Subject: Robot for clay printing and heavy handling

We build production cells in which a fixed nozzle extrudes clay and a robot moves the work beneath it. The same robot handles heavy moulds between prints. We need a floor-standing six-axis industrial robot arm, delivered with its printing platform, and would take 1,500 a year.

It must carry 150 kg at the hand, with the load's centre of gravity up to 200 mm ahead of the tool flange and 200 mm off its axis. Reach is 2,700 mm from the vertical axis to the centre of the wrist, with no dead sector round the base. We need at least 90°/s on the three main axes and 150°/s on the wrist, and the hand should return to a taught point within 0.1 mm. The platform should be at least 400 mm across, take 20 kg of clay, and leave room for tall pieces.

Our floors have eight M24 anchors on a 930 mm circle, in four pairs 90° apart, 17° between the bolts of a pair. Tools fit ISO 9409-1-160-6-M10. Our cabinet holds the six drives (400 V), the 24 V brake supply and a battery-backed 24 V line. On the forearm we need compressed air, water flow and return, a 24 V tool line and a field bus.

The hall is wet and full of clay dust, and the arm gets hosed down: IP65 for gears, motors and electrical boxes. Our hoist limits the complete robot to 1,600 kg.

If the control fails at full speed and load and the power is cut, the three main axes must still be stopped mechanically. After a power cut the arm must hold its place and know its position. Our safety circuit also needs a two-channel signal near each end of the arm's fore-and-aft swing.

---

**What the arm has to hold**

The 150 kg load weighs 1,470 N. With its centre 200 mm ahead of the flange and 200 mm off axis, it lies √(430² + 200²) = 474 mm from the wrist centre, so A4 and A5 each hold about 700 N m. A6 holds 1,470 × 0.2 = 294 N m. At the shoulder, the stretched arm with its load at the flange asks about 8,700 N m (an estimate from the masses). Turned to its worst, the offset load adds 1,470 × (0.474 - 0.23) = 360, so I design A2 for 9,100 N m.

**1. Reach without a long lever**

The shoulder stands 350 mm ahead of A1. The link arm is 1,250 mm long, and the forearm 1,100 with a 55 mm drop: 350 + 1,250 + 1,101 = 2,701 mm. A shoulder right over A1 would need 350 mm more arm, and the load alone would add 1,470 × 0.35 = 515 N m at A2.

**2. Carrying the arm's weight**

A 27 N m motor through 190:1 at 85 % gives 4,360 N m continuously, half of what A2 needs. A hydraulic cylinder with two 1.4 l nitrogen accumulators therefore pulls on the link arm.

- Area: 63 mm bore less 32 mm rod = 2,313 mm².
- With the arm upright, the oil has 105 bar. Going level moves the piston 214 mm and pushes 0.5 l into 2.4 l of gas: 132 bar, or 30.5 kN.
- Its lever is then 184 mm, so it carries 5,600 N m and leaves 3,500 to the motor.

A coil spring with the same force line (24.3 to 30.5 kN) would be stretched by 30.5 / 6.2 × 214 = 1,050 mm. The two pins are only 756 mm apart.

The column and the link arm give under load, so both eyes have spherical roller bearings. A 210 bar bursting disc guards the cylinder. If it opens, the A2 brake holds 55 × 190 = 10,450 N m alone.

**3. Stiff joints at the end of 2.7 m**

Planetary gearboxes with three minutes of play would let the wrist move 2.4 mm. I choose cycloidal reducers, whose discs share the load among many pins and whose main bearings carry the next link.

| Axis | Continuous torque, N m | Needed, N m |
|---|---|---|
| A2 | 4,360 | 3,500 |
| A3 | 27 × 191 × 0.85 = 4,380 | 3,200 (load and wrist) |
| A4 | 12 × 119 × 0.75 = 1,070 | 700 and the hand's weight |
| A5 | 12 × 120 × 0.75 = 1,080 | the same |
| A6 | 750 (reducer's rating) | 294 |

A1 carries no weight. Its 11,000 N m peak brings an estimated 3,000 kg m² to 110°/s in about half a second.

At A3, 18 M12 screws on an 86 mm radius must hold 11,000 / 0.086 = 128 kN by friction. At 66 kN each, the most that oiled class 10.9 screws give, and a friction of 0.12 they hold 143 kN. Three dowels stop a slip, but only after up to 0.2 mm of play. Bare screw heads would press on the aluminium with some 600 MPa; a hard steel ring brings that to 118.

**4. A light wrist**

Three 14.4 kg motors at the wrist would sit about 1.5 m further forward than behind the elbow, and add some 630 N m to A2 and A3. So they stand behind the elbow and drive three concentric tubes. Spiral mitre gears and two toothed belts lead on to A5 and A6. The hardest-worked belt pulls 30 N m / 34.4 mm = 870 N. Carbon cords keep it stiff; its estimated 1,400 N rating needs the belt maker's word.

**5. Stopping a runaway**

A stretched, loaded arm brings an estimated 5.6, 4.8 and 1.5 kJ to the stops of A1, A2 and A3. A 6 mm buffer alone would see 5,600 / 0.006 = 930 kN. Steel tubes behind the buffers fold instead:

- A1: 108 kN × 61 mm = 6.6 kJ
- A2: 147 kN × 37 mm = 5.4 kJ
- A3: 75 kN × 23 mm = 1.7 kJ

A1 turns 370°, so a fixed stop would block it. A dog under the column pushes a slider along a track before the slider meets its end.

**6. A platform beside the wrist**

With the flange pointing up, the wrist would stand under wet clay. I point it down and hang a 490 mm plywood platform 480 mm ahead of it. Its near edge is 235 mm from the flange axis, 115 clear of the A5 reducer, so a piece can grow past the wrist. The 18 mm board sees only about 7 MPa under 20 kg, but sags some 4 mm.

**7. Cables through a turning base**

Motor and resolver cables lie in a 1,860 mm loop between the drum and an inner guide, and the hoses and tool cables in one of 1,700 mm. Both rise through the column, and what serves the forearm follows the link arm in conduits. A board in a box behind the base reads the six resolvers and has the battery line as its second feed. A four-plunger switch reads trip dogs in a grooved ring at A2, two at each end. A1 and A3 have rings without switches.

**Making, at 1,500 a year**

- Base and column: ductile iron, sand-cast. Cores give the column its hollow box.
- Link arm, forearm, wrist body, swing head: A356 aluminium, sand-cast, as iron is 2.6 times as dense. They need draft, and milled seats that a cutter reaches.
- Stop dog and blocks, stop track: investment-cast steel, for their curved shapes.
- Shafts: turned, hobbed where they have splines, and ground where bearings and seals run.
- Drum, brackets, lids: laser-cut sheet, rolled or bent where needed.
- Boxes and cam rings: extruded profile.
- Bought: motors with brakes and resolvers, reducers, bearings, mitre gears, belts, pulleys, accumulators, valves, connectors.

**Assembly and service**

1. Fix the base; add the A1 reducer, stop track and cable guides.
2. Lower the column on and fit the A1 motor.
3. Add the link arm with the A2 reducer, then its motor.
4. Hang the forearm, push in the three dowels, and add ring, screws and motor.
5. Build the wrist on a bench, slip the tubes on its splines, and lead them into the forearm.
6. Fit the rear bearings, belts, motor plate and motors.
7. Pin the counterbalance with the arm upright, and charge it.
8. Lay the cables, close the drum, fill the oil, zero the axes, fit the platform.

A wrist belt slides off with its flanged pulley once its roller is slackened and the end screw is out; the A5 belt has to come off before the A6 belt. The A2 crush tubes unscrew; those of A1 and A3 are renewed with their blocks.

**Check against the brief**

- Payload and its offset: met by the torques above; the reducers' peaks and tilting moments to be confirmed by the supplier.
- Reach: met, 2,701 mm. No dead sector: met, 370°.
- Speed: met, 100 to 110°/s and 170 to 238°/s, with motors at about 3,700 rpm at most of their 4,500.
- Return within 0.1 mm: to be tested. A cold arm leaves slight slack in the belts, whose lost motion must be worked out.
- Mass: met, about 1,410 kg with cables by estimate. That is over my own allowance of 1,275, mostly in the column, whose walls must get thinner or the allowance larger.
- Platform: size and room beside the wrist met; 20 kg carried, but the printing path must follow the sag unless the board gets ribs; the buyer has yet to choose. The plywood still needs sealing against water.
- Floor, flange, cabinet and forearm services: met; the platform comes off before another tool goes on.
- IP65: O-rings, lip seals and gaskets are in place, but not yet under the flanges of the A3 and wrist motors, nor is there a bellows on the cylinder's rod. These must be added; to be tested.
- Mechanical stops: the tubes have 12 to 18 % in hand by calculation, but the A1 track slips until its screws bear: nine grip with 9 × 66 × 0.12 = 71 kN against 108. It needs dowels; to be tested.
- Power cut: brakes hold, at A2 even without the cylinder (10,450 against 9,100 N m), elsewhere with over three times the load; position memory to be tested.
- Two-channel signal: met at both ends of A2.
- Weak spots: near the ends of travel the cable loops bend tighter than I would like, as do the thick motor cables in their box and at the A2 plug. At peak torque the friction joint at A3 has only a tenth in hand, and the tool flange's even less; dowels back up both. Before release the cables need wider bends, and both joints friction shims, since uneven tightening can use up that margin.

design.py (build123d, millimetres) builds the pieces and their assembly, and ends with product, the parts list, where each made piece names the folder of its shop programs. Its other words: bodies: what moves as one, the first standing still; joins: how the copies of a body hold; joints: a tree, each at 0 in the pose drawn; stops: copies that meet at the end of a range; loops: pins that close a linkage; couples: gears, screws, belts and cables; followers: pushed along until they touch; springs: their two ends; order: each copy with the way it comes from, and how far; show: about six seconds of the product at work; stands: false if it is held, hung or bolted down; mounted: what a wall, door or bench holds; pushed: stays until it is moved on; yearly: how many are made in a year; spec: the ratings, loads, sizes and flows of such a product; drives: what moves each axis; tools: tool points with their payload; harnesses: wires and cables with their ends, holds and runs, cut to length; tolerances: datums, sizes and fits that matter, by piece. Part 1 of 6:

FILE: design.py
"""Six-axis floor robot of the 150 kg class, with in-line wrist, counterbalance, dress pack and printing platform."""

import math
from bisect import bisect
from collections import namedtuple
from functools import cache
from itertools import accumulate

from build123d import *


# Every link has a frame of its own: X along it, Y to the robot's left, Z up.


def along_x(x, y=0, z=0, way=1):
    return Plane((x, y, z), x_dir=(0, 1, 0), z_dir=(way, 0, 0))


def along_y(y, x=0, z=0, way=1):
    return Plane((x, y, z), x_dir=(1, 0, 0), z_dir=(0, way, 0))


def along_z(z, x=0, y=0, way=1, heading=0):
    return Plane((x, y, z), x_dir=(*polar(1, heading), 0), z_dir=(0, 0, way))


def polar(r, angle):
    return r * math.cos(math.radians(angle)), r * math.sin(math.radians(angle))


def ring(r, count, start=0):
    return [polar(r, start + k * 360 / count) for k in range(count)]


def corners(x, y):
    return [(x, y), (-x, y), (-x, -y), (x, -y)]


def oblong(x0, x1, y0, y1, r=0):
    return [(x, y, r) if r else (x, y) for x, y in ((x0, y0), (x1, y0), (x1, y1), (x0, y1))]


def radial(plane, r, angle, height=0, lean=0):
    """A plane that looks outward from a drum about the given plane's axis."""
    return Plane(plane.location * Rot(0, 0, angle) * Pos(r, 0, height) * Rot(0, 90 - lean, 0))


# A row of like holes; its plane looks out of the metal. A tapped hole has a pitch, and its depth is the thread's; a fit is reamed.
Holes = namedtuple("Holes", "plane spots d depth pitch flat fit", defaults=(0, False, False))
# A turned piece: steps (diameter, from, to) outside and inside, its grooves, its threads (diameter, pitch, from, to),
# the grooves in its bore, and the heights of the edges that a seal's lip is pushed over.
Turned = namedtuple("Turned", "outside inside grooves threads reliefs leads", defaults=((),) * 5)
# A piece of one thickness.
Blank = namedtuple("Blank", "outline thick holes")
COARSE = {3: 0.5, 4: 0.7, 5: 0.8, 6: 1, 8: 1.25, 10: 1.5, 12: 1.75, 16: 2, 24: 3}
CLEARANCE = {3: 3.4, 4: 4.5, 5: 5.5, 6: 6.6, 8: 9, 10: 11, 12: 13.5, 16: 17.5}
CAP_HEAD = {3: (5.5, 2.5), 4: (7, 3), 5: (8.5, 4), 6: (10, 5), 8: (13, 6), 10: (16, 8), 12: (18, 10), 16: (24, 14)}  # ISO 4762: head, key
CIRCLIP = {4: (3.2, 0.6, 7), 15: (14.3, 1, 21), 20: (19, 1.2, 26), 30: (28.6, 1.5, 38), 50: (47, 2, 59)}  # DIN 471, the smallest DIN 6799: groove, thickness, outside
SNAP_RING = {35: (36.2, 1.5, 2.3), 42: (43.2, 1.5, 2.3), 55: (56.2, 1.5, 2.3), 72: (73.2, 1.5, 2.3), 85: (86.8, 2.5, 3.4), 95: (96.8, 2.5, 3.4)}  # SB, for bores: groove, thickness, width
Key = namedtuple("Key", "width sink rise")  # sink and rise: the depth in the shaft and in the hub
KEY, FLAT_KEY, KEY_H, KEY_L, KEY_CHAMFER = Key(5, 3, 2.3), Key(8, 3.1, 2), 5, 20, 0.3  # DIN 6885-1 for 15 mm shafts, DIN 6885-3 for 30 mm
# Splines to DIN 5480 go by their reference diameter: 17 x 1 x 15, 30 x 1 x 28 and 45 x 1 x 44.
SMALL_SPLINE, SLEEVE_SPLINE, HOLLOW_SPLINE, SPLINE_MODULE, SPLINE_ANGLE, SPLINE_NECK, CHIP_ROOM = 17, 30, 45, 1, 30, 12, 6
SPLINE_TEETH = {SMALL_SPLINE: 15, SLEEVE_SPLINE: 28, HOLLOW_SPLINE: 44}
# A bearing (bore, outside, width) in light alloy, between a shoulder and a snap ring. The plane is the shoulder's, and the bore's mouth lies so far over it.
Seat = namedtuple("Seat", "plane bearing mouth")
CENTRE = [(0, 0)]
LEAD_IN, SLIP, SPIGOT_PLAY, SQUEEZE = 0.5, 0.03, 0.1, 0.13
K5, PRESS, PUSH = 0.01, 0.02, 0.02  # the middle of k5 over a shaft's size, and of N7 under a steel bore's; the play of F6 on k5
DRAFT = 1.2
CORD, CORD_GROOVE, CORD_DEPTH, O_RING_SINK = 3, 4, 2.5, 8  # O-rings: squeezed 17 %, in grooves that they fill to 71 %
SEAL_LEAD, SEAL_LEAD_ANGLE = 3, 20  # ISO 3601-2: the mouth of a bore that an O-ring enters
LIP_LEAD = (2, 5.5)  # DIN 3760 and ISO 5597: height and length of the 20 degree cone that opens a seal's lip
DOWEL, DOWEL_SUNK = (16, 40), 18  # ISO 8734, in the stops of A1 and A2
# A reducer comes with its dowel holes reamed. The piece that goes on it has its own within a zone of so much, and wider by the play.
DOWEL_ZONE, DOWEL_PLAY = 0.05, 0.2


def alloy_bore(d):
    """A bearing's seat in light alloy: the middle of P7."""
    return d - (0.03 if d <= 50 else 0.04)


def tapped(plane, spots, d, depth, pitch=None):
    return Holes(plane, spots, d, depth, pitch or COARSE[d])


def cleared(plane, spots, screw, depth):
    return Holes(plane, spots, CLEARANCE[screw], depth + 1)


def reamed(plane, spots, d, depth):
    return Holes(plane, spots, d, depth, fit=True)


def under_dowels(plane, spots):
    return reamed(plane, spots, DOWEL[0], DOWEL_SUNK + 1)


def over_dowels(plane, spots, play=0):
    return reamed(plane, spots, DOWEL[0] + play, DOWEL[1] - DOWEL_SUNK + 1)


def plugged(plane, wall):
    """The port for a taper plug DIN 906 M16x1.5, and the way on through a wall."""
    return [tapped(plane, CENTRE, 16, 15, 1.5), Holes(plane, CENTRE, 12, wall)]


def counterbored(plane, spots, screw, depth):
    return [cleared(plane, spots, screw, depth), Holes(plane, spots, CAP_HEAD[screw][0] + 1, screw + 0.5, flat=True)]


# ---------------------------------------------------------------- axes
SHOULDER_OUT, SHOULDER_UP, LINK_LENGTH, ARM_DROP, ARM_LENGTH, HAND_LENGTH = 350, 750, 1250, 55, 1100, 230
POSE = {"A1": 0, "A2": -22, "A3": 57, "A4": 0, "A5": 55, "A6": -5}
TRAVEL = {"A1": (-185, 185), "A2": (-146, 0), "A3": (-119, 155), "A4": (-350, 350), "A5": (-125, 125), "A6": (-350, 350)}
MASTERING = {"A1": 12, "A2": -90, "A3": 90, "A4": 0, "A5": 0, "A6": 0}  # where the gauge pins drop into their notches
ROBOT = Rot(0, 0, -90)
LINK = ROBOT * Pos(SHOULDER_OUT, 0, SHOULDER_UP) * Rot(0, POSE["A2"], 0)
ARM = LINK * Pos(LINK_LENGTH, 0, 0) * Rot(0, POSE["A3"], 0)
WRIST = ARM * Pos(ARM_LENGTH, 0, -ARM_DROP)
HEAD = WRIST * Rot(0, POSE["A5"], 0)
HAND = HEAD * Rot(POSE["A6"], 0, 0)

# ---------------------------------------------------------------- zeroing
# A probe, screwed on a cartridge, pushes its sprung pin onto a notch in the next link
# Each seat is milled from its casting's datum, and each mark is pressed in to a setting gauge. The pin has 2.5 of spare stroke.
GAUGE_NOSE, GAUGE_FLATS, GAUGE_TIP, GAUGE_REACH, GAUGE_SHOULDER, GAUGE_SEATED, GAUGE_SPRING = 14, 14, 20, 22, 15, 4.5, (8, 28)
GAUGE_STOCK, GAUGE_LAND, SIDE_CUTTER = 2.5, 10, 100  # the seat reaches so far from the cartridge's axis toward the root of its fin
ZEROING_CARTRIDGE = Turned([(10, -GAUGE_NOSE, 0), (17, 0, 24), (12, 24, 34)], (), [(8.4, -2, 0), (10.4, 24, 26)], [(10, 1, -GAUGE_NOSE, -2), (12, 1, 26, 34)])
SPRING_ROOM, PIN_GUIDE = Holes(along_z(34), CENTRE, 7, 34 - GAUGE_SPRING[0], flat=True), reamed(along_z(-GAUGE_NOSE, way=-1), CENTRE, 4, 24)
GAUGE_PIN = Turned([(PIN_GUIDE.d - SLIP, 2.5 - GAUGE_TIP, GAUGE_SHOULDER), (6.8, GAUGE_SHOULDER, 33)], (),
                   [(CIRCLIP[4][0], -GAUGE_NOSE - CIRCLIP[4][1], 0.1 - GAUGE_NOSE), (5, GAUGE_SHOULDER, GAUGE_SPRING[1])])
GAUGE_POINT, SPRING_WIRE, SPRING_D, SPRING_COILS, SPRING_FREE = (0.5, -GAUGE_TIP), 0.5, 6.4, 12, 28
MARK_D, MARK_PRESS, SHORT_MARK, LONG_MARK, MARK_SUNK, NOTCH = 10, 0.04, 32, 78, 14, 3


def gauge_hole(seat):
    return tapped(seat, CENTRE, 10, GAUGE_NOSE + 3, 1)


def facing(seat, link):
    """The top of the mark that a cartridge looks at, in the frame of a link that stands so at the mastering position. The notch runs along X."""
    return Plane(link.inverse() * seat.location * Pos(0, 0, -GAUGE_REACH))


def mark_hole(mark, length, sunk=MARK_SUNK):
    return reamed(mark.offset(sunk - length), CENTRE, MARK_D, sunk)


# ---------------------------------------------------------------- end stops
# A stop is a dowelled steel block with a crush tube at each end. The tubes' buffers take a slow touch; at full speed and load a tube folds, and is then renewed.
# Stretched, with 150 kg 240 ahead of the flange and the drives cut, A1 brings 5.6 kJ, A2 4.8 and A3 1.5, rotor and gravity included.
# The tubes of A1 and A3 are welded on and are changed with their blocks. The A2 block stays on for life, and its tubes screw out.
# The block's radii and height; radius, height and angle of the buffers' tips; the tubes' diameter, wall and length.
Stop = namedtuple("Stop", "inner outer height r rise tip d wall length")
A1_STOP = Stop(212, 240, 32, 226, 17, 38, 27, 3.5, 95)  # folds by 61 at 108 kN and takes 6.6 kJ
A2_STOP = Stop(211, 258, 45, 240, 28, 44, 32, 4, 66)  # by 37 at 147 kN, 5.4 kJ
A3_STOP = Stop(135, 159, 41, 147, 28, 30.5, 22, 3, 38)  # by 23 at 75 kN, 1.7 kJ
BUFFER_H, BUFFER_PLUG, OVERTRAVEL, CRUSH_FOOT, CRUSH_STUD = 6, 5, 1, 6, 13
A2_CRUSH_TUBE = Turned([(10, -CRUSH_STUD, 0), (A2_STOP.d, 0, A2_STOP.length)], (), [(7.7, -3, 0)], [(10, 1.5, -CRUSH_STUD, -3)])
A2_CRUSH_BORE = Holes(along_z(A2_STOP.length), CENTRE, A2_STOP.d - 2 * A2_STOP.wall, A2_STOP.length - CRUSH_FOOT, flat=True)


def stop_lean(stop):
    """A tube lies on a chord of the circle that its tip runs on, so many degrees off the tangent."""
    return math.degrees(math.asin((stop.length + BUFFER_H) / 2 / stop.r))


def buffer_tip(stop, way):
    return Rot(0, 0, way * stop.tip) * Pos(stop.r, 0, stop.rise) * Rot(0, 0, -way * stop_lean(stop)) * Rot(-90 * way, 0, 0)


def crush_seats(stop):
    return [Plane(buffer_tip(stop, way)).offset(-stop.length - BUFFER_H) for way in (1, -1)]


def abutments(stop, plane, ends):
    """The faces that the buffers meet when the block has turned about a plane to just past its two ends; they look into the metal."""
    return [Plane(plane.location * Rot(0, 0, end + way * OVERTRAVEL) * buffer_tip(stop, way)) for end, way in zip(sorted(ends), (-1, 1))]


# ---------------------------------------------------------------- reducers and motors
# Radii first, then heights from the seat of the case's flange toward the carrier's face.
Reducer = namedtuple("Reducer", "flange barrel spigot pins hub thick top face tail bolts screw out_bolts out_screw")
WRIST_BOLTS = [polar(109, a + q) for q in range(0, 360, 90) for a in (-10, 0, 10, 33, 57)]
MAIN_GEAR = Reducer(239, 210, 205, 180, 166, 30, 78, 80, 34, ring(226, 24, 7.5), 12, ring(150, 18, 10), 16)
ELBOW_GEAR = Reducer(157, 134, 132, 115, 103, 28, 70, 72, 34, ring(146, 24, 3), 10, [polar(86, a + q) for q in (60, 180, 300) for a in range(-40, 41, 16)], 12)
WRIST_GEAR = Reducer(120, 99, 94, 88, 78, 22, 56, 58, 26, WRIST_BOLTS, 8, ring(66, 12, 15), 10)
SWING_GEAR = WRIST_GEAR._replace(bolts=ring(109, 20, 9))
HAND_GEAR = Reducer(99, 85, 78, 72, 63, 28, 43, 48, 20, ring(91, 16), 6, ring(38, 8), 10)
FLANGE_DOWELS, FLANGE_DOWEL, FLANGE_DOWEL_SUNK = ring(38, 4, 22.5), (10, 28), 16  # they clock the flange and stop a slip; its screws carry the A6 peak by friction
ELBOW_DOWELS, ELBOW_DOWEL = ring(86, 3), (DOWEL[0], 55)  # likewise at A3; they are pushed in by hand through the link, and the elbow ring shuts them in
# Hard steel rings spread the carrier screws' preload to under 150 MPa on the light alloy
Spreader = namedtuple("Spreader", "bore outside thick gear")
ELBOW_RING, FORK_RING = Spreader(144, 194, 5, ELBOW_GEAR), Spreader(110, 154, 3, WRIST_GEAR)
Train = namedtuple("Train", "module throw pin_d cam_d journal_d bore_d reach width shank")  # reach: motor face to the pinion's end; width: of its teeth
# The A3 seal runs on the shank. Its lip clears the teeth by 6.7 as the motor slides in on two guide studs, and a cone then opens it.
MAIN_TRAIN, ELBOW_TRAIN = Train(3, 3, 14, 70, 40, 56, 172, 18, 30), Train(2, 2, 9, 46, 28, 36, 162, 16, 45)
RING_PINS, PINION_TEETH, WHEEL_TEETH, PINION_SHIFT, BACKLASH, PRESSURE_ANGLE = 40, 12, 57, 0.4, 0.15, 20
WHEEL_SPAN, DISC_FROM, DISC_THICK, SMALL_DISC_THICK, RACE_FROM, RACE_WIDTH = (-50, -35), -11, 18, 11, -26, 14
MOTOR_BOSS_D, MOTOR_BOSS_H, CARRIER_PILOT_D, INPUT_KEYWAY_END, HOB_RUN_OUT = 260, 40, 108, 52, 24
INPUT_RELIEF_D = 40  # the groove at the floor of an input gear's bore, into which slotting tool and grinding wheel run out
MOTOR_O_RING, MOTOR_CORD, MOTOR_GROOVE, MOTOR_GROOVE_DEPTH = 184, 2, 2.7, 1.5  # the groove lies wholly under the motor's square flange
OIL_FILLER = along_z(MAIN_GEAR.face + MOTOR_BOSS_H, 0, -113)
WRIST_RATIO, HAND_RATIO = 119, 89
Motor = namedtuple("Motor", "side body cap length spigot circle hole shaft_d shaft_l key_w key_top end_screw bearing sockets out")  # a socket: its mouth and thread
MAIN_MOTOR = Motor(192, 155, 168, 240, 180, 215, 13.5, 32, 58, 10, 19, 8, (40, 68, 15), [(110, 6, -175, 40), (112, 28, -215, 23)], (0, 1, 0))
WRIST_MOTOR = Motor(150, 150, 132, 230, 130, 165, 10, 24, 50, 0, 0, 6, (25, 47, 12), [(96, 16, -160, 23), (96, -16, -160, 23)], (0, 0, 1))
MOTOR_FLANGE, SOCKET_FLANGE, MOTOR_SHOULDER = 16, {23: 28, 40: 40}, 25  # beyond its shoulder a wrist motor's shaft is splined


def input_gear_steps(train):
    end, root = train.reach, train.module * (PINION_TEETH - 2)
    tip = train.module * (PINION_TEETH + 2 + 2 * PINION_SHIFT)
    teeth, shank = end - train.width, end - train.width - HOB_RUN_OUT * (train.shank > root)
    neck = [(root, shank, teeth)] if shank < teeth else []
    return Turned([(52, 16, 72), (train.shank, 72, shank), *neck, (tip, teeth, end)], [(32, 16, 58), (9, 58, end)],
                  reliefs=[(INPUT_RELIEF_D, INPUT_KEYWAY_END, MAIN_MOTOR.shaft_l)], leads=[shank] if neck else ())


# ---------------------------------------------------------------- base
A1_SEAT, DECK, FOOT_FLAT, FOOT_POCKET = 215, 26, 450, 36
BASE_PROFILE = [(0, 130), (210, 130, 10), (214, 0), (255, 0), (262, 4), (418, 4), (425, 0), (505, 0), (504, 33, 6), (442, 92, 6), (424.7, 92), (419.3, 122),
                (404, 122, 4), (401, DECK, 10), (246, DECK, 10), (242, A1_SEAT), (202, A1_SEAT), (200, 148, 8), (0, 148)]
ANCHORS = [polar(465, q + a) for q in (45, 135, 225, 315) for a in (-8.5, 8.5)]
FOOT_POCKETS = [(0, 38), *((q, 106) for q in (45, 135, 225, 315))]  # direction, half width
DRUM_R, DRUM_FOOT, DRUM_TOP, DRUM_SLOPE, DRUM_SHEET, DRUM_SPAN, DRUM_HOLE = 424.8, 93, 247, 0.18, 2, 159, 7.5
DRUM_LEAN = math.degrees(math.atan(DRUM_SLOPE))
DRUM_STARTS, DRUM_SCREW_ANGLES = (0.2, -0.2 - DRUM_SPAN), (1.2, 103, 142)  # the screws are counted from the seam in front
DRUM_SCREWS = [[radial(Plane.XY, 424.45, abs(seam - a), 107, DRUM_LEAN) for a in DRUM_SCREW_ANGLES] for seam in (0, DRUM_SPAN)]
PANEL_LEAN, PANEL_TOP = 1.5, 243
PANEL = Plane(Pos(-458, 0, 168) * Rot(0, PANEL_LEAN, 0) * along_x(0, way=-1).location)  # rear wall for the connector boxes
BOX_W, BOX_H, BOX_DEPTH, BOX_WALL, BOX_OFFSET, LID_SHEET = 200, 160, 116, 5, 168, 3
BOX_SCREWS, LID_SCREWS, BOX_DROP = corners(50, 71), corners(90, 70), 6
MOTOR_BOX, DATA_BOX = Plane(PANEL.location * Pos(BOX_OFFSET, BOX_DROP)), Plane(PANEL.location * Pos(-BOX_OFFSET, BOX_DROP) * Rot(0, 0, 180))
BOX_SIDE, BOX_INLET = along_x(BOX_W / 2, 0, 72), (-66, 0)
# The cables enter each box through a split EMC gland, which grips their jackets and lands their screens all round on the base
EMC_THREAD, EMC_THREAD_L, EMC_FLATS, EMC_HEAD, MOTOR_BUNDLE, DATA_BUNDLE = 50, 10, 55, 12, 37, 22
BOX_OUTLINE = oblong(-BOX_W / 2, BOX_W / 2, -BOX_H / 2, BOX_H / 2, 8)
BOX_LID = Blank(BOX_OUTLINE, LID_SHEET, [cleared(along_z(LID_SHEET), LID_SCREWS, 6, LID_SHEET)])
X30_WINDOW, X30_SCREWS, X30_MODULE = oblong(-56, 56, -17.5, 17.5, 5), corners(65, 16), 14.7  # heavy-duty connector housing, size 24 B
X31_SPOT = (-41, 0)
MOTOR_BOX_HOLES, DATA_BOX_HOLES = [tapped(BOX_SIDE, X30_SCREWS, 4, 7)], [tapped(BOX_SIDE, [X31_SPOT], 20, 9, 1.5)]
BOX_CHANNELS = [(7, BOX_SCREWS), (5, LID_SCREWS)]  # they run through the profile
BOX_TOP_HOLES = [counterbored(along_z(BOX_DEPTH), BOX_SCREWS, 6, BOX_DEPTH)[1], tapped(along_z(BOX_DEPTH), LID_SCREWS, 6, 15)]
BOARD_W, BOARD_H, BOARD_T, BOARD_SHIFT, BOARD_STANDOFF, BOARD_HOLES = 120, 120, 1.6, 26, 8, corners(55, 55)
RESOLVER_BOARD = Blank(oblong(-BOARD_W / 2, BOARD_W / 2, -BOARD_H / 2, BOARD_H / 2), BOARD_T, [Holes(along_z(BOARD_T), BOARD_HOLES, 3.2, 3)])
RESOLVER_PLUGS, CAM_PLUG, DATA_PLUG = [(x, y) for x in (10, 38) for y in (33, 3, -27)], (38, 50), (-36, -36)
CAM_PINS = ["+24V", "GND", "CAM1", "CAM2", "CAM3", "CAM4"]
DATA_PINS = [*CAM_PINS, "TX_P", "TX_N", "RX_P", "RX_N", "BACKUP", "GND"]
HOSE_UNIONS, CABLE_UNIONS = [(-40, -22), (0, -22), (40, -22)], [(-24, 18), (24, 18)]
EARTH_POINTS, LUG = [(BOX_OFFSET + 10, 52), (0, -54)], 1  # one in the motor box, one outside for the cabinet's earth lead
HARNESS, BUNDLE, ROBOT_CONDUIT, DRESS_CONDUIT, CLAMP_FOOT, CLAMP_GAP, CLAMP_SCREWS = 43, 40, 51, 66, 8, 10, [(-30, 0), (30, 0)]
ROBOT_LANE, DRESS_LANE = 284, 346
BASE_CLAMPS = [along_z(DECK, *polar(ROBOT_LANE + 20, 125), heading=35), along_z(DECK, *polar(DRESS_LANE, 232), heading=322)]
BASE_DRAIN = radial(Plane.XY, 243.2, 0, 162, DRAFT)
# The cable guide keeps the loops in the drum off the reducer's screws and the trailing stop
GUIDE_R, GUIDE_FOOT, GUIDE_TOP, GUIDE_SPAN, GUIDE_STARTS = 242.7, 188, 308, 178, (1, 181)
GUIDE_SCREWS = [radial(Plane.XY, GUIDE_R + DRUM_SHEET, a, 200) for a in (14, 89, 164)]
SHEET_SCREWS = [Plane(Rot(0, 0, start) * p.location) for start, planes in zip(DRUM_STARTS + GUIDE_STARTS, DRUM_SCREWS + 2 * [GUIDE_SCREWS]) for p in planes]
DECK_DRAINS = ring(385, 8, 22.5)
A1_GAUGE = along_z(283.5, -454, heading=180)  # in an ear at the column's rear
A1_MARK = facing(A1_GAUGE, Rot(0, 0, -MASTERING["A1"]))
BASE_HOLES = {
    "drains": [Holes(along_z(DECK), DECK_DRAINS, 7, DECK)],
    "anchors": [Holes(along_z(FOOT_POCKET + 1), ANCHORS, 26, 42), Holes(along_z(FOOT_POCKET + 1), [(465, 0)], 20, 42)],
    "reducer": [tapped(along_z(A1_SEAT), MAIN_GEAR.bolts, 12, 24)],
    "fittings": [*(tapped(p, CLAMP_SCREWS, 8, 14) for p in BASE_CLAMPS), *plugged(BASE_DRAIN, 46), *(tapped(p.offset(-DRUM_SHEET), CENTRE, 6, 11) for p in SHEET_SCREWS)],
    "panel": [*(h for box in (MOTOR_BOX, DATA_BOX) for h in (tapped(box, BOX_SCREWS, 6, 14), tapped(box, [BOX_INLET], EMC_THREAD, 32, 1.5))), tapped(PANEL, EARTH_POINTS, 8, 13),
              tapped(DATA_BOX, [(x + BOARD_SHIFT, y) for x, y in BOARD_HOLES], 3, 8), tapped(PANEL, HOSE_UNIONS, 20, 30, 1.5), tapped(PANEL, CABLE_UNIONS, 25, 30, 1.5),
              mark_hole(A1_MARK, SHORT_MARK)]}

# The trailing stop: a dog under the column takes a slider along its track, so that A1 has more than one turn. Halves are angles.
TRAIL_R, TRACK_W, TRACK_H, TRACK_HALF, TRACK_FLOOR, TRACK_HEADING, SLOT_W = A1_STOP.r, 30, 42, 64, 22, 97.5, 20.5
SLIDER_W, SLIDER_FOOT, SLIDER_H, SLIDER_HALF = 20.2, 21, 53, 5  # a milled ring under the column's plate, 2 over the slider, keeps it down in its slot
TRAIL = TRAVEL["A1"][1] + OVERTRAVEL - 180 + SLIDER_HALF + A1_STOP.tip
FOOT_SKEW = -stop_lean(A1_STOP) - 2 * SLIDER_HALF  # the slot's end stands square to the tube that strikes
TRACK_SCREWS, TRACK_GRIP = [polar(TRAIL_R, a) for a in range(-60, 61, 15)], 9
TRACK_HOLES = [cleared(along_z(TRACK_H), TRACK_SCREWS, 12, TRACK_H), Holes(along_z(TRACK_H), TRACK_SCREWS, 19, TRACK_H - TRACK_GRIP, flat=True)]
DOG_SEAT, DOG_RING = along_z(322, way=-1, heading=TRACK_HEADING), (406, 492)
DOG_SCREWS, DOG_DOWELS = [(TRAIL_R, -11), (TRAIL_R, 11)], [(223, -31), (223, 31)]
DOG_HOLES = {"screws": counterbored(along_z(A1_STOP.height), DOG_SCREWS, 12, A1_STOP.height), "dowels": [over_dowels(along_z(0, way=-1), DOG_DOWELS, DOWEL_PLAY)]}

# ---------------------------------------------------------------- column
PLATE_R, SKIRT_FOOT, PLATE_UNDER, PLATE_RIDGE, COLUMN_WALL, WELL_D, POCKET_D = 436, 250, 320, 349, 18, 350, 344
COLUMN_SEAT = A1_SEAT + MAIN_GEAR.face
# A wall round the A1 motor's well closes the shoulder's box. Its two windows carry the core, and the front one the A2 motor's cables
WELL_WALL, WELL_WINDOW_D, WELL_WINDOWS = 15, 110, [radial(Plane.XY, WELL_D / 2, a, z) for a, z in ((42, 615), (125, 590))]
SHOULDER = along_y(0, SHOULDER_OUT, SHOULDER_UP)
PIVOT_X, PIVOT_Z, PIN_FACE, BALANCE_PLANE = -370, 620, -226, -270  # rear pivot of the counterbalance
# Side outlines of the shoulder: y, slant, barrel radius, front and rear of the foot, the tail's x, z and radius.
SHOULDER_ROWS = [(0, 0, 245, 305, -300, PIVOT_X, PIVOT_Z, 64), (70, 3, 243, 300, -291, -352, 620, 62), (130, 6, 240, 291, -258, -292, 624, 60), (172, 7, 236, 276, -205, -212, 630, 56)]
SHOULDER_BEVEL = [(190, 7, 226, 260, -172, -168, 632, 50), (228, 7, 192, 215, -110, -92, 630, 40)]
SHOULDER_ROOM = [(18, 0, 226, 284, -284, -366, 621, 45), (70, 3, 224, 280, -272, -351, 621, 43), (125, 6, 222, 272, -238, -294, 625, 42), (180, 7, 211, 248, -160, -178, 632, 36), (210, 7, 184, 212, -105, -88, 630, 28)]
LEDGE_AT, LEDGE_RADII, LEDGE_TOP = (45, 200), (218, 150), 438
A2_STOP_AT, ABUTMENT_H, ABUTMENT_FOOT = 67.5, 36, [(-0.4, -21), (62, -37), (62, 0), (-0.4, 17)]
A2_ABUTMENTS = abutments(A2_STOP, SHOULDER.offset(MAIN_GEAR.thick - MAIN_GEAR.face), [end + A2_STOP_AT for end in TRAVEL["A2"]])
A2_STOP_SCREWS, A2_STOP_DOWELS = [polar(226, a) for a in (-15, 0, 15)], [polar(224, a) for a in (-22.5, -7.5, 7.5, 22.5)]
A2_STOP_DOWEL_HOLES = over_dowels(along_z(0, way=-1), A2_STOP_DOWELS, DOWEL_PLAY)
A2_STOP_HOLES = {"screws": counterbored(along_z(A2_STOP.height), A2_STOP_SCREWS, 12, A2_STOP.height),
                 "fittings": [A2_STOP_DOWEL_HOLES, *(tapped(seat, CENTRE, 10, CRUSH_STUD + 3) for seat in crush_seats(A2_STOP))]}
SHOULDER_FACED, ABUTMENT_FACED = 2 * MAIN_GEAR.barrel + 14, 2 * MAIN_GEAR.flange + 6  # milled wherever the A2 case or its screws pass close
FORK_PADS, FORK_PAD_SCREWS = [along_y(y, x, 515) for x, y in ((-45, 301), (45, 295))], [(0, -55), (0, 50)]  # for a fork-lift pocket
EYEBOLTS, FORK_PLATE_SCREWS = [polar(395, a) for a in (40, 130, 220, 320)], [(x, y) for x in (-45, 45) for y in (-335, -395)]  # M16 threads for lifting
NAME_PAD = radial(SHOULDER, 240, -58, 80, 3)
CABLE_SLOTS = [(ROBOT_LANE - 6, 236, 240, 84), (356, 164, 200, 88)]  # radius, direction, length, width
ROBOT_SKEW, DRESS_SKEW = 12, 10  # the hanging clamps point toward the cable guide, onto which A1 draws their loops
HANGING_CLAMPS = [along_z(PLATE_UNDER, *polar(ROBOT_LANE, 190), -1, 100 - ROBOT_SKEW), along_z(PLATE_UNDER, *polar(DRESS_LANE, 207), -1, 297 + DRESS_SKEW)]


def on_plate(x, y, heading):
    """The top of the column's plate falls to both sides by the draft."""
    return Plane(Pos(0, 0, PLATE_RIDGE) * Rot(-math.copysign(DRAFT, y), 0, 0) * Pos(x, y) * Rot(0, 0, heading))


PLATE_CLAMP = on_plate(150, -290, -25)
OUTRIGGERS = [on_plate(485, -45, 0), on_plate(-150, 440, 110)]
OUTRIGGER_SHEET, OUTRIGGER_SCREWS = 8, [(-75, 22), (-75, -22)]
OUTRIGGER = Blank(oblong(-92, 17, -44, 44, 8), OUTRIGGER_SHEET, [cleared(along_z(OUTRIGGER_SHEET), OUTRIGGER_SCREWS, 8, OUTRIGGER_SHEET), tapped(along_z(OUTRIGGER_SHEET, heading=90), CLAMP_SCREWS, 8, 11)])
SWITCH_BACK, SWITCH_TOE, SWITCH_RISE, SWITCH_SPAN = -48, 38, 72, (-48, 22)
SWITCH_SEAT = Plane(Pos(190, 45, 962) * Rot(-DRAFT, 0, 0))
SWITCH_TIPS = Pos(13, 0, -5) * Rot(0, -35, 0)  # the plungers point at A2 and end 6 over the cam ring
PLUNGERS, PLUNGER_D, PLUNGER_L, PLUNGER_OUT, PLUNGER_TRAVEL = [(0, y) for y in (-137, -126, -115, -105)], 6, 24, 10, 8
CAM_SWITCH_HOLES, CAM_SWITCH_SOCKET = [tapped(along_y(SWITCH_BACK), [(-14, -66), (14, -66)], 6, 14)], along_x(-36, -70, 66, -1)
SWITCH_SEAT_SCREWS, SWITCH_SHEET = [(0, -14), (0, 22)], 5
SWITCH_SCREWS = [tuple((SWITCH_TIPS * Pos(x, 0, -y)).position)[::2] for x, y in CAM_SWITCH_HOLES[0].spots]
REAR_PIN = along_y(PIN_FACE, PIVOT_X, PIVOT_Z, -1)
PIN_D, PIN_DEPTH = 45, 55
# Cam rings of the range monitors: inner radius, width, grooves, height of the screws, and the gap in which the zeroing ear or mark stands.
CamRing = namedtuple("CamRing", "r width grooves screws gap", defaults=(16,))
CAM_THICK, CAM_GROOVE, CAM_SCREWS = 8, (6, 4), (15, 135, 225, 345)
CAM_LIFT = 2  # the rings stand on spacers, clear of the cast faces
# Only A2 has its switch and dogs; those of A1 and A3 are left off
A1_CAMS, A2_CAMS, A3_CAMS = CamRing(PLATE_R + CAM_LIFT, 70, (8, 38, 50, 62), 23, 44), CamRing(240 + CAM_LIFT, 58, (20, 31, 42, 52), 9), CamRing(158 + CAM_LIFT, 58, (20, 31, 42, 52), 8)
A1_CAM_SEAT, A2_CAM_SEAT = along_z(SKIRT_FOOT, heading=183), Plane(along_y(-112).location * Rot(0, 0, 212))
TRIP_ANGLES, TRIP_RISE, TRIP_FLAT, TRIP_HALF = (23, 23, 169, 169), 10, 3, 8  # two channels at each end of A2
A3_CAM_SEAT = Plane(along_y(-130, way=-1).location * Rot(0, 0, 268.5))
A2_GAUGE = radial(SHOULDER, 280.5, 120, -104)  # in a fin under the reducer
A2_MARK = facing(A2_GAUGE, Pos(SHOULDER_OUT, 0, SHOULDER_UP) * Rot(0, MASTERING["A2"], 0))


def cam_screws(cams, seat=Plane.XY, rise=-CAM_LIFT):
    return [radial(seat, cams.r + rise, a, cams.screws) for a in CAM_SCREWS]


COLUMN_HOLES = {
    "carriers": [cleared(along_z(COLUMN_SEAT, way=-1), MAIN_GEAR.out_bolts, 16, 44), cleared(along_y(0, SHOULDER_OUT, SHOULDER_UP, -1), MAIN_GEAR.out_bolts, 16, 44)],
    "fittings": [*(tapped(p, CLAMP_SCREWS, 8, 14) for p in (*HANGING_CLAMPS, PLATE_CLAMP)), *(tapped(p, OUTRIGGER_SCREWS, 8, 14) for p in OUTRIGGERS),
                 *(tapped(p, CENTRE, 5, 10) for p in cam_screws(A1_CAMS, A1_CAM_SEAT)), gauge_hole(A1_GAUGE), gauge_hole(A2_GAUGE),
                 tapped(SWITCH_SEAT, SWITCH_SEAT_SCREWS, 8, 19), tapped(REAR_PIN.offset(-PIN_DEPTH), CENTRE, 12, 24),
                 tapped(DOG_SEAT, DOG_SCREWS, 12, 19), under_dowels(DOG_SEAT, DOG_DOWELS)],
    "lifting": [*(tapped(p, FORK_PAD_SCREWS, 16, 22) for p in FORK_PADS), *(tapped(on_plate(x, y, 0), CENTRE, 16, 28) for x, y in EYEBOLTS + FORK_PLATE_SCREWS)]}

# ---------------------------------------------------------------- link arm
A2_SEAT, A3_SEAT = -MAIN_GEAR.face, -150
A3_FACE, LINK_WALL, LINK_FLOOR, LINK_CUP_D = A3_SEAT - ELBOW_GEAR.face, 16, 36, 208
LINK_ROWS = [(-40, -195, -135, -150, 150, 3, 0), (60, -222, -126, -188, 188, 3, 0), (130, -252, -126, -194, 194, 3, 0), (210, -345, -129, -192, 192, 3, 0),
             (290, -402, -136, -187, 187, 3, 0), (600, -412, -170, -168, 168, 3, 0), (940, -411, -214, -146, 146, 3, 0), (1020, -402, -225, -140, 140, 3, 0),
             (1090, -340, -229, -133, 133, 3, 0), (1150, -308, -231, -126, 126, 3, 0), (1240, -304, -233, -118, 118, 3, 0)]
LINK_HUB = [(0, A2_SEAT), (240, A2_SEAT), (240, -120, 10), (210, -168, 50), (150, -200, 80), (0, -214)]
LINK_HUB_ROOM = [(0, -20), (201, -20), (201, -137, 8), (135, -180, 30), (0, -194)]
LINK_HEAD = [(0, A3_FACE), (136, A3_FACE), (136, -240, 4), (131, -246), (128, -314, 18), (0, -326)]
LINK_WAY_Y, LINK_WAY_D, LINK_MOUTHS, COLLAR_L = -352, 76, (290, 900), 36  # the cables' way through the link
TROUGH_R, TROUGH_OUT, TROUGH_BLEND, TROUGH_WALL = 45, 4, 18, 12  # each mouth is a walled trough with round corners, so that the link's box stays closed
TROUGHS = [(130, LINK_MOUTHS[0]), (LINK_MOUTHS[1], 1135)]
LINK_CLAMPS = [along_y(-416, x, 0, -1) for x in (460, 670)]
LINK_PIN, PIN_BOSS, EYE_SWEEP = along_y(PIN_FACE, -34, 187, -1), 18.5, 170  # in light alloy the seat reaches up to the eye
LINK_PLUG = along_y(-198, -130, 0, -1)
LINK_LUG = along_z(290, 0, -144)  # takes an eyebolt
CAP_D, CAP_H, LINK_CAP = 47, 7, along_y(-209, 880)  # blanking caps; this one closes a core hole
A3_GAUGE = along_x(LINK_LENGTH - 198.5, -140, 12.5, -1)  # in a fin on the link's inner side
A3_MARK = facing(A3_GAUGE, Pos(LINK_LENGTH, 0, 0) * Rot(0, MASTERING["A3"], 0))
ELBOW_DOWEL_SUNK = ELBOW_DOWEL[1] - LINK_FLOOR + DOWEL_PLAY  # the dowels end just under the elbow ring
LINK_DOWEL_HOLES = reamed(along_y(A3_FACE, LINK_LENGTH), ELBOW_DOWELS, ELBOW_DOWEL[0] + DOWEL_PLAY, LINK_FLOOR + 4)
LINK_HOLES = {
    "reducers": [tapped(along_y(A2_SEAT), MAIN_GEAR.bolts, 12, 24), cleared(along_y(A3_FACE, LINK_LENGTH), ELBOW_GEAR.out_bolts, 12, LINK_FLOOR + 4), LINK_DOWEL_HOLES],
    "fittings": [*(tapped(p, CLAMP_SCREWS, 8, 28) for p in LINK_CLAMPS), tapped(LINK_PIN.offset(-PIN_DEPTH), CENTRE, 12, 22), tapped(LINK_PLUG, CENTRE, 16, 24, 1.5),
                 *(tapped(p, CENTRE, 5, 10) for p in cam_screws(A2_CAMS, A2_CAM_SEAT)), mark_hole(A2_MARK, SHORT_MARK), gauge_hole(A3_GAUGE), tapped(LINK_LUG, CENTRE, 16, 30)]}
A3_STOP_AT, A3_STOP_SCREWS = 205.5, [polar(146, a) for a in (-7.5, 7.5)]
A3_STOP_DOWEL, PULL_DOWEL, PULL_DOWEL_SUNK = [(146, 0)], (12, 60), 21  # it is drawn out by its thread, and the block then leaves sideways
A3_STOP_HOLES = {"screws": counterbored(along_z(A3_STOP.height), A3_STOP_SCREWS, 10, A3_STOP.height),
                 "dowel": [reamed(along_z(A3_STOP.height), A3_STOP_DOWEL, PULL_DOWEL[0], A3_STOP.height + 2)]}
A3_ABUTMENTS = abutments(A3_STOP, along_y(A3_SEAT - ELBOW_GEAR.thick, LINK_LENGTH, 0, -1), [A3_STOP_AT - end for end in TRAVEL["A3"]])
A3_LUG_TIP, A3_FACED = -193, 2 * ELBOW_GEAR.barrel + 5

# ---------------------------------------------------------------- forearm
ARM_REAR, ARM_SEAM, ARM_NOSE, ARM_WALL, ARM_WEB, MOTOR_PLATE_T = -240, 520, 660, 14, -183, 20
ARM_ROWS = [(ARM_REAR, -298, 188, -90, 90, 5, 0), (-170, -294, 186, -91, 91, 4.5, 0), (0, -240, 170, -97, 97, 3.4, 0), (110, -205, 134, -106, 106, 2.8, 0),
            (220, -184, 92, -115, 115, 2.3, 0), (340, -176, 67, -120, 120, 2, 0), (ARM_SEAM, -174, 64, -119, 119, 2, 0)]  # x, bottom, top, both sides
ARM_HUB = [(0, A3_SEAT), (158, A3_SEAT), (158, -130), (162, -129), (165, 0), (160, 50, 40), (146, 82, 8), (0, 82)]
ARM_TUBE = [(0, ARM_SEAM), (121, ARM_SEAM), (121, 582), (119.5, 584), (121, 586), (121, ARM_NOSE), (0, ARM_NOSE)]
ARM_PADS = [(190, 126), (-175, 196)]  # x and top of the pads for added loads
PAD_SCREWS, CLIP_BORE, CLIP_BAND, CLIP_REACH = [(0, -32), (0, 32)], 32, 2, 46
A3_MOTOR_SEAT, A3_BULKHEAD, A3_SEAL_SEAT, MOTOR_PITCH = 46, -76, -59, 160
INPUT_SEAL, INPUT_SEAL_SUNK, INPUT_WAY_D = (ELBOW_TRAIN.shank, 62, 7), 9, 50
BELT_ADJUST, BELT_SLACK, PULLEY_WAY_D = 1, 8, 96  # a belt motor goes in 8 nearer the tubes, where its belt is slack, and is pushed out to tighten it
ARM_PLUG = radial(along_y(0), 162.5, -90, -105)  # fills from above, and drains with the forearm thrown back
A4_BEARING, A5_BEARING = Seat(along_x(ARM_WEB + 15, 0, -ARM_DROP, -1), (50, 72, 12), 15), Seat(along_x(ARM_REAR - 2, 0, -ARM_DROP, -1), (35, 55, 10), 14)
BELT_WINDOWS = [along_y(-87, -209, way * 135 - ARM_DROP, -1) for way in (1, -1)]  # through them the belts are led on and their tension is measured
ARM_SPOT, ARM_SPOT_D = along_z(119.5 - ARM_DROP, 625), 26
A4_GAUGE_AT = polar(134, -45)
A4_GAUGE = Plane((ARM_NOSE - 18, A4_GAUGE_AT[0], A4_GAUGE_AT[1] - ARM_DROP), x_dir=(0, *A4_GAUGE_AT), z_dir=(-1, 0, 0))
A4_MARK = facing(A4_GAUGE, Pos(ARM_LENGTH, 0, -ARM_DROP))
HAND_HOLE, HAND_HOLE_D, HAND_HOLE_SCREWS = along_y(124, 425, -45), 52, [(-35, 0), (35, 0)]
HAND_HOLE_COVER, HAND_HOLE_COVER_HOLES = Turned([(HAND_HOLE_D - 2, -5, 0), (86, 0, 4)]), [cleared(along_z(4), HAND_HOLE_SCREWS, 5, 4)]
DRESS_SEAT, DRESS_SCREWS, DRESS_SHEET = along_x(290), [(144, -100), (144, -55), (144, -10)], 5
BRACKET_SEAT, BRACKET_SCREWS = along_z(51), [(268, -132), (322, -132)]
ELBOW_CLAMPS = [along_z(51 + OUTRIGGER_SHEET, x, y, heading=90) for x, y in ((255, -215), (340, -205))]
ELBOW_BRACKET = Blank([(252, -118, 6), (238, -170, 20), (238, -260, 8), (357, -250, 8), (357, -160, 20), (338, -118, 6)], OUTRIGGER_SHEET,
                      [cleared(along_z(OUTRIGGER_SHEET), BRACKET_SCREWS, 8, OUTRIGGER_SHEET), *(tapped(p.offset(-BRACKET_SEAT.origin.Z), CLAMP_SCREWS, 8, 11) for p in ELBOW_CLAMPS)])
MOTOR_PLATE = along_x(ARM_REAR - MOTOR_PLATE_T, 0, -ARM_DROP, -1)
MOTOR_PLATE_SCREWS, PLATE_DOWELS, PLATE_DOWEL, PLATE_DOWEL_SUNK = corners(72, 80) + corners(72, 190), [(72, -135), (72, 135)], (8, 24), 14
MOTOR_SPOTS = [(0, -MOTOR_PITCH), (0, MOTOR_PITCH), (0, 0)]  # A4 above, A5 below, A6 between them
BELT_CHAMBER, PULLEY_RELIEF, PULLEY_SPOTS = along_x(ARM_WEB, 0, -ARM_DROP, -1), 3, [(0, 2 - MOTOR_PITCH), (0, MOTOR_PITCH - 2)]  # its floor is milled 4 clear of the motor pulleys
ARM_HOLES = {
    "right": [tapped(along_y(A3_SEAT, way=-1), ELBOW_GEAR.bolts, 10, 21)],
    "left": [tapped(along_y(A3_MOTOR_SEAT), ring(MAIN_MOTOR.circle / 2, 4, 45), 12, 30), tapped(HAND_HOLE, HAND_HOLE_SCREWS, 5, 10), gauge_hole(A4_GAUGE)],
    "nose": [tapped(along_x(ARM_NOSE, 0, -ARM_DROP), WRIST_BOLTS, 8, 16)],
    "rear": [tapped(MOTOR_PLATE.offset(-MOTOR_PLATE_T), MOTOR_PLATE_SCREWS, 8, 20)],
    "fittings": [*(tapped(along_z(z, x), PAD_SCREWS, 12, 19) for x, z in ARM_PADS), tapped(DRESS_SEAT, DRESS_SCREWS, 8, 18), tapped(BRACKET_SEAT, BRACKET_SCREWS, 8, 16),
                 *(tapped(p, CENTRE, 5, 10) for p in cam_screws(A3_CAMS, A3_CAM_SEAT)), *plugged(ARM_PLUG, 34), tapped(ARM_SPOT, CENTRE, 8, 12), mark_hole(A3_MARK, SHORT_MARK),
                 reamed(MOTOR_PLATE.offset(-MOTOR_PLATE_T), PLATE_DOWELS, PLATE_DOWEL[0], PLATE_DOWEL_SUNK + 1)]}
MOTOR_PLATE_HOLES = [*counterbored(MOTOR_PLATE, MOTOR_PLATE_SCREWS, 8, MOTOR_PLATE_T),
                     tapped(MOTOR_PLATE, [(x + u, y + v) for x, y in MOTOR_SPOTS for u, v in ring(WRIST_MOTOR.circle / 2, 4, 45)], 8, MOTOR_PLATE_T + 3),
                     reamed(along_x(ARM_REAR, 0, -ARM_DROP), PLATE_DOWELS, PLATE_DOWEL[0], MOTOR_PLATE_T + 3)]  # through: lined up on the tubes' bearing seats, plate and forearm are reamed together

DRESS_OUTLINE = [(42, 92, 8), (72, 134, 22), (166, 140, 26), (250, -10, 60), (258, -115, 90), (228, -248, 70), (168, -308, 40), (60, -290, 20), (60, -182, 8),
                 (129, -128, 30), (129, 22, 40)]
DRESS_UNIONS, DRESS_SOCKET, REGULATOR_AT, VALVE_BOX_SCREWS = [(208, -146), (198, -198), (182, -248)], (218, -92), (102, -222), [(186, -22), (222, -22)]
VALVE_BOX_HOLES, VALVE_BOX_SOCKET = [tapped(Plane.XY, VALVE_BOX_SCREWS, 8, 18)], along_y(-61, 222, -150, -1)
VALVE_PORTS = [along_y(-57, x, z, -1) for x, z in ((208, -95), (184, -125))]  # air in and out
ELBOW_RISE, ELBOW_REACH, ELBOW_HEADING, ELBOW_TAIL, REGULATOR_TAIL, SOCKET_TAIL, COUPLING_TAIL = 34, 26, 128, 22, 14, 28, 46
DRESS_PLATE = Blank(DRESS_OUTLINE, DRESS_SHEET, [cleared(along_z(DRESS_SHEET), DRESS_SCREWS + VALVE_BOX_SCREWS, 8, DRESS_SHEET),
                                                 tapped(along_z(DRESS_SHEET), [*DRESS_UNIONS, DRESS_SOCKET, REGULATOR_AT], 20, 9, 1.5)])

# ---------------------------------------------------------------- wrist
WRIST_REAR = ARM_NOSE + WRIST_GEAR.face - ARM_LENGTH
# Sections of the wrist body: x, right and left side, half height, corner radius.
WRIST_ROWS = [(WRIST_REAR, -99, 99, 97, 93), (-338, -106, 106, 94, 66), (-280, -115, 119, 92, 32), (-215, -121, 132, 92, 22), (-150, -122, 143, 89, 15), (-85, -121, 150, 85, 11), (-20, -120, 153, 79, 9)]
WRIST_ROOM = [(-350, -62, 80, 70, 45), (-300, -62, 99, 76, 28), (-240, -62, 112, 76, 20), (-158, -62, 90, 12, 6)]
FORK_ROOT, FORK_SLOPE, FORK_RIGHT, FORK_BOSS, FORK_LEFT, FORK_OUTSIDE, FORK_R = -140, 0.92, -80, -62, 124, 156, 102
A5_CROSS, A6_CROSS, BELT_FLOOR, BELT_RIM = -290, -200, -104, -125
BELT_CASE = [(0, 0, 84), (A5_CROSS, 0, 74)]
BELT_POCKET = [(0, 0, 64), (A5_CROSS, 0, 58)]
BELT_COVER_ROWS, BELT_COVER_ROOM = [(0, 0), (14, 2), (29, 8), (39, 18), (43, 32)], [(-1, 20), (33, 21.5), (37, 30)]  # height, inset
BELT_COVER_SCREWS = [(x, way * y) for x, y in ((54, 54), (-45, 75), (-140, 71.5), (-245, 68), (-337, 47)) for way in (1, -1)]
BELT_COVER_LEDGE, BELT_COVER_SPOT = 12, 16  # covers, motor plate and boxes close dry rooms and sit on liquid gasket
A5_SEAT, A6_SEAT, HEAD_SIDE, HEAD_WEB = FORK_LEFT - WRIST_GEAR.face, 150, -60, 60
A5_BUFFER_UP = 56
A5_BUFFER_SEATS = [Plane((FORK_ROOT - FORK_SLOPE * A5_BUFFER_UP, 0, way * A5_BUFFER_UP), x_dir=(0, 1, 0), z_dir=(1, 0, way * FORK_SLOPE)) for way in (1, -1)]
A5_COVER_SCREWS, FORK_RECESS, BUSH_BORE, BUSH_FOOT, BUSH_TOP = ring(46, 4, 45), 14, 70, FORK_LEFT - FORK_OUTSIDE - 5, -8
CENTRING_BUSH = Turned([(CARRIER_PILOT_D - SPIGOT_PLAY, BUSH_FOOT, -17), (106, -17, BUSH_TOP)], [(BUSH_BORE, BUSH_FOOT, BUSH_TOP)])  # it centres the A5 reducer in the fork
BUSH_HOLES = [cleared(along_z(BUSH_TOP), A5_COVER_SCREWS, 8, 29)]
A5_COVER = [(0, BUSH_TOP - 5), (34.45, BUSH_TOP - 5), (34.95, BUSH_TOP - 4.5), (34.95, BUSH_TOP), (54, BUSH_TOP), (54, 0), (92, 0), (92, 5), (86, 9), (60, 11), (0, 11)]
A5_COVER_HOLES = counterbored(along_z(11), A5_COVER_SCREWS, 8, 11 - BUSH_TOP)
WRIST_TOP, PLATE_RECESS = 95, (-275, -245, -42, 48)  # the flat on the wrist body, and the recess for its type plate
A5_GAUGE, GAUGE_POCKET = along_y(130, -127), [(-26, 0, 8.5), (5, 0, 15)]
A5_MARK = facing(A5_GAUGE, Pos())
A6_GAUGE = along_y(-100 - GAUGE_REACH, 210, 0, -1)  # in a finger beside the flange, whose rim has the notch
CARTRIDGE_D, CARTRIDGE_NOSE, CARTRIDGE_FROM, CARTRIDGE_SEAT, INPUT_SEAT, CARTRIDGE_FLANGE, CARTRIDGE_FLATS = 75, 40, 49, 93, 84, 12, 82
CARTRIDGE_BORE, COLLAR_D = CARTRIDGE_D + K5 + SLIP, 40
CARTRIDGE_SCREWS, CARTRIDGE_BORES = ring(45.5, 4, 45), [(A5_CROSS, 36), (A6_CROSS, 70), (0, 36)]
WRIST_PLUG, HEAD_PLUG = along_z(-90, -280, 20, -1), radial(along_y(0), 113.5, 90, 0, -12.5)
# Toothed eccentric rollers run inside the A5 and A6 belts. A belt goes on with half a tooth of slack, which its roller then takes up.
ROLLER_TEETH, ROLLER_W, ROLLER_THROW, ROLLER_TURNS, ROLLER_BORE, ROLLER_FOOT_D, ROLLER_SEAT_D = 22, 22, 5, (92, -115), 36, 20, 28
ROLLER_SEATS, ROLLER_FEET, ROLLER_GRIPS = [along_y(BELT_FLOOR + 2, x, 26, -1) for x in (-66, -132)], (31, 5), (50, 20)
ROLLER_AXES = [(seat.location * Rot(0, 0, turned) * Pos(0, -ROLLER_THROW)).position for seat, turned in zip(ROLLER_SEATS, ROLLER_TURNS)]
STUB_BEARING, STUB_WEB = Seat(along_x(A6_CROSS - CARTRIDGE_FROM, way=-1), (15, 35, 15.9), 21), 6  # right behind the A6 bevel, in a web across the body
TRUNNION_BEARING, PINION_BEARING = Seat(along_y(-CARTRIDGE_NOSE, way=-1), (CARTRIDGE_D, 95, 10), -HEAD_SIDE - CARTRIDGE_NOSE), Seat(along_x(HEAD_WEB), (20, 42, 12), 18)
A5_FLANGE_ROOM, A6_FACED = 2 * SWING_GEAR.flange + 2, 208
WRIST_HOLES = {
    "rear": [tapped(along_x(WRIST_REAR, way=-1), WRIST_GEAR.out_bolts, 10, 19), tapped(along_x(A5_CROSS - INPUT_SEAT, way=-1), CARTRIDGE_SCREWS, 6, 13)],
    "right": [tapped(along_y(BELT_RIM, way=-1), BELT_COVER_SCREWS, 6, 15), *(tapped(along_y(-CARTRIDGE_SEAT, x, 0, -1), CARTRIDGE_SCREWS, 6, 12) for x in (A5_CROSS, A6_CROSS, 0)),
              *(tapped(p, CENTRE, 6, 20) for p in ROLLER_SEATS)],
    "left": [cleared(along_y(FORK_OUTSIDE - FORK_RECESS), WRIST_GEAR.out_bolts, 10, 25)],
    "fittings": [*(tapped(p, CENTRE, 8, 12) for p in A5_BUFFER_SEATS), tapped(WRIST_PLUG, CENTRE, 16, 18, 1.5), mark_hole(A4_MARK, LONG_MARK), gauge_hole(A5_GAUGE)]}
HEAD_BARREL = [(0, HEAD_SIDE), (86, HEAD_SIDE), (108, -25, 70), (119, 25, 90), (119, A5_SEAT), (0, A5_SEAT)]
HEAD_NECK = [(0, 30), (54, 30), (72, 88, 30), (100, 116, 20), (100, A6_SEAT), (0, A6_SEAT)]
HEAD_HOLES = {"left": [tapped(along_y(A5_SEAT), SWING_GEAR.bolts, 8, 16)],
              "front": [tapped(Plane(along_x(A6_SEAT).location * Rot(0, 0, 11.25)), HAND_GEAR.bolts, 6, 14)],
              "fittings": [*plugged(HEAD_PLUG, 27), mark_hole(A5_MARK, LONG_MARK, 36), gauge_hole(A6_GAUGE), tapped(along_x(-131.5, -10, 0, -1), CENTRE, 8, 10)]}
FLANGE_FROM = A6_SEAT + HAND_GEAR.face
FLANGE_T, FLANGE_WEB = HAND_LENGTH - FLANGE_FROM, 13.5
TOOL_FLANGE = Turned([(184, -3, 6), (200, 6, FLANGE_T)], [(2 * HAND_GEAR.hub + SPIGOT_PLAY, -3, 0), (40, 0, FLANGE_WEB), (96, FLANGE_WEB, 24), (100, 24, FLANGE_T)], [(193, 18, 21)])  # ISO 9409-1-160-6-M10
TOOL_SCREWS = ring(80, 6, 30)
FLANGE_DOWEL_HOLES = reamed(along_z(FLANGE_WEB), FLANGE_DOWELS, FLANGE_DOWEL[0] + DOWEL_PLAY, FLANGE_WEB + 2)
FLANGE_HOLES = [cleared(along_z(FLANGE_WEB), HAND_GEAR.out_bolts, 10, FLANGE_WEB), FLANGE_DOWEL_HOLES,
                tapped(along_z(FLANGE_T), TOOL_SCREWS, 10, 18), reamed(along_z(FLANGE_T), [(80, 0)], 10, 12)]
A6_MARK = facing(A6_GAUGE, along_x(FLANGE_FROM).location)
# Spiral mitre gears, measured from their apex; shims on both sides of the hub set the mesh and the bearings' preload.
BEVEL_MODULE, BEVEL_TEETH, BEVEL_SPIRAL, BEVEL_WEB, BEVEL_BACK, SHIM = 3.5, 20, 35, 28, 48, 1
BEVEL_BLANK, BEVEL_SECTIONS = [(23, BEVEL_WEB), (27, 24), (36.5, 32.4), (36.5, 33.5), (31, 39)], (0.7, 0.81, 0.92, 1.03)
SHAFT_END, BEVEL_KEY, MESH_WAY, MESH_LEAD = 23, (BEVEL_WEB + BEVEL_BACK) / 2, 13, 400  # over the last of its way a gear winds into mesh
# Carbon-cord belts with round teeth, 8MGT. Their back lies over the pitch line; half a tooth is its foot, flank and tip (along the belt, under the pitch line)
# Their cords don't grow with the castings, so all four are tensioned with the arm at its working temperature.
BELT_PITCH, BELT_W, BELT_BACK, BELT_TOOTH, GROOVE_PLAY = 8, 21, 1.7, [(2.7, 0.8), (2, 2.8), (0, 4.2)], 0.15
PULLEY_L, PULLEY_HUB, PULLEY_FLANGE, PULLEY_LEAD = 24, 21, 1, 4
ARM_PULLEY, A5_TEETH, A6_TEETH = 36, (27, 27), (29, 30)  # teeth, on the cross shaft and on the A5 axis; they suit the stock belts of 608, 800 and 640
# Each belt's wheels (x, y, teeth), anticlockwise from the one that drives.
BELTS = {"Arm": [(0, 0, ARM_PULLEY), (MOTOR_PITCH, 0, ARM_PULLEY)],
         **{name: [(0, 0, first), (-cross, 0, second), (roller.X - cross, roller.Z, ROLLER_TEETH)]
            for name, (first, second), cross, roller in zip(("A5", "A6"), (A5_TEETH, A6_TEETH), (A5_CROSS, A6_CROSS), ROLLER_AXES)}}
SHAFT_BEARING, CUP_W = (30, 55, 17), 13  # taper rollers, back to back
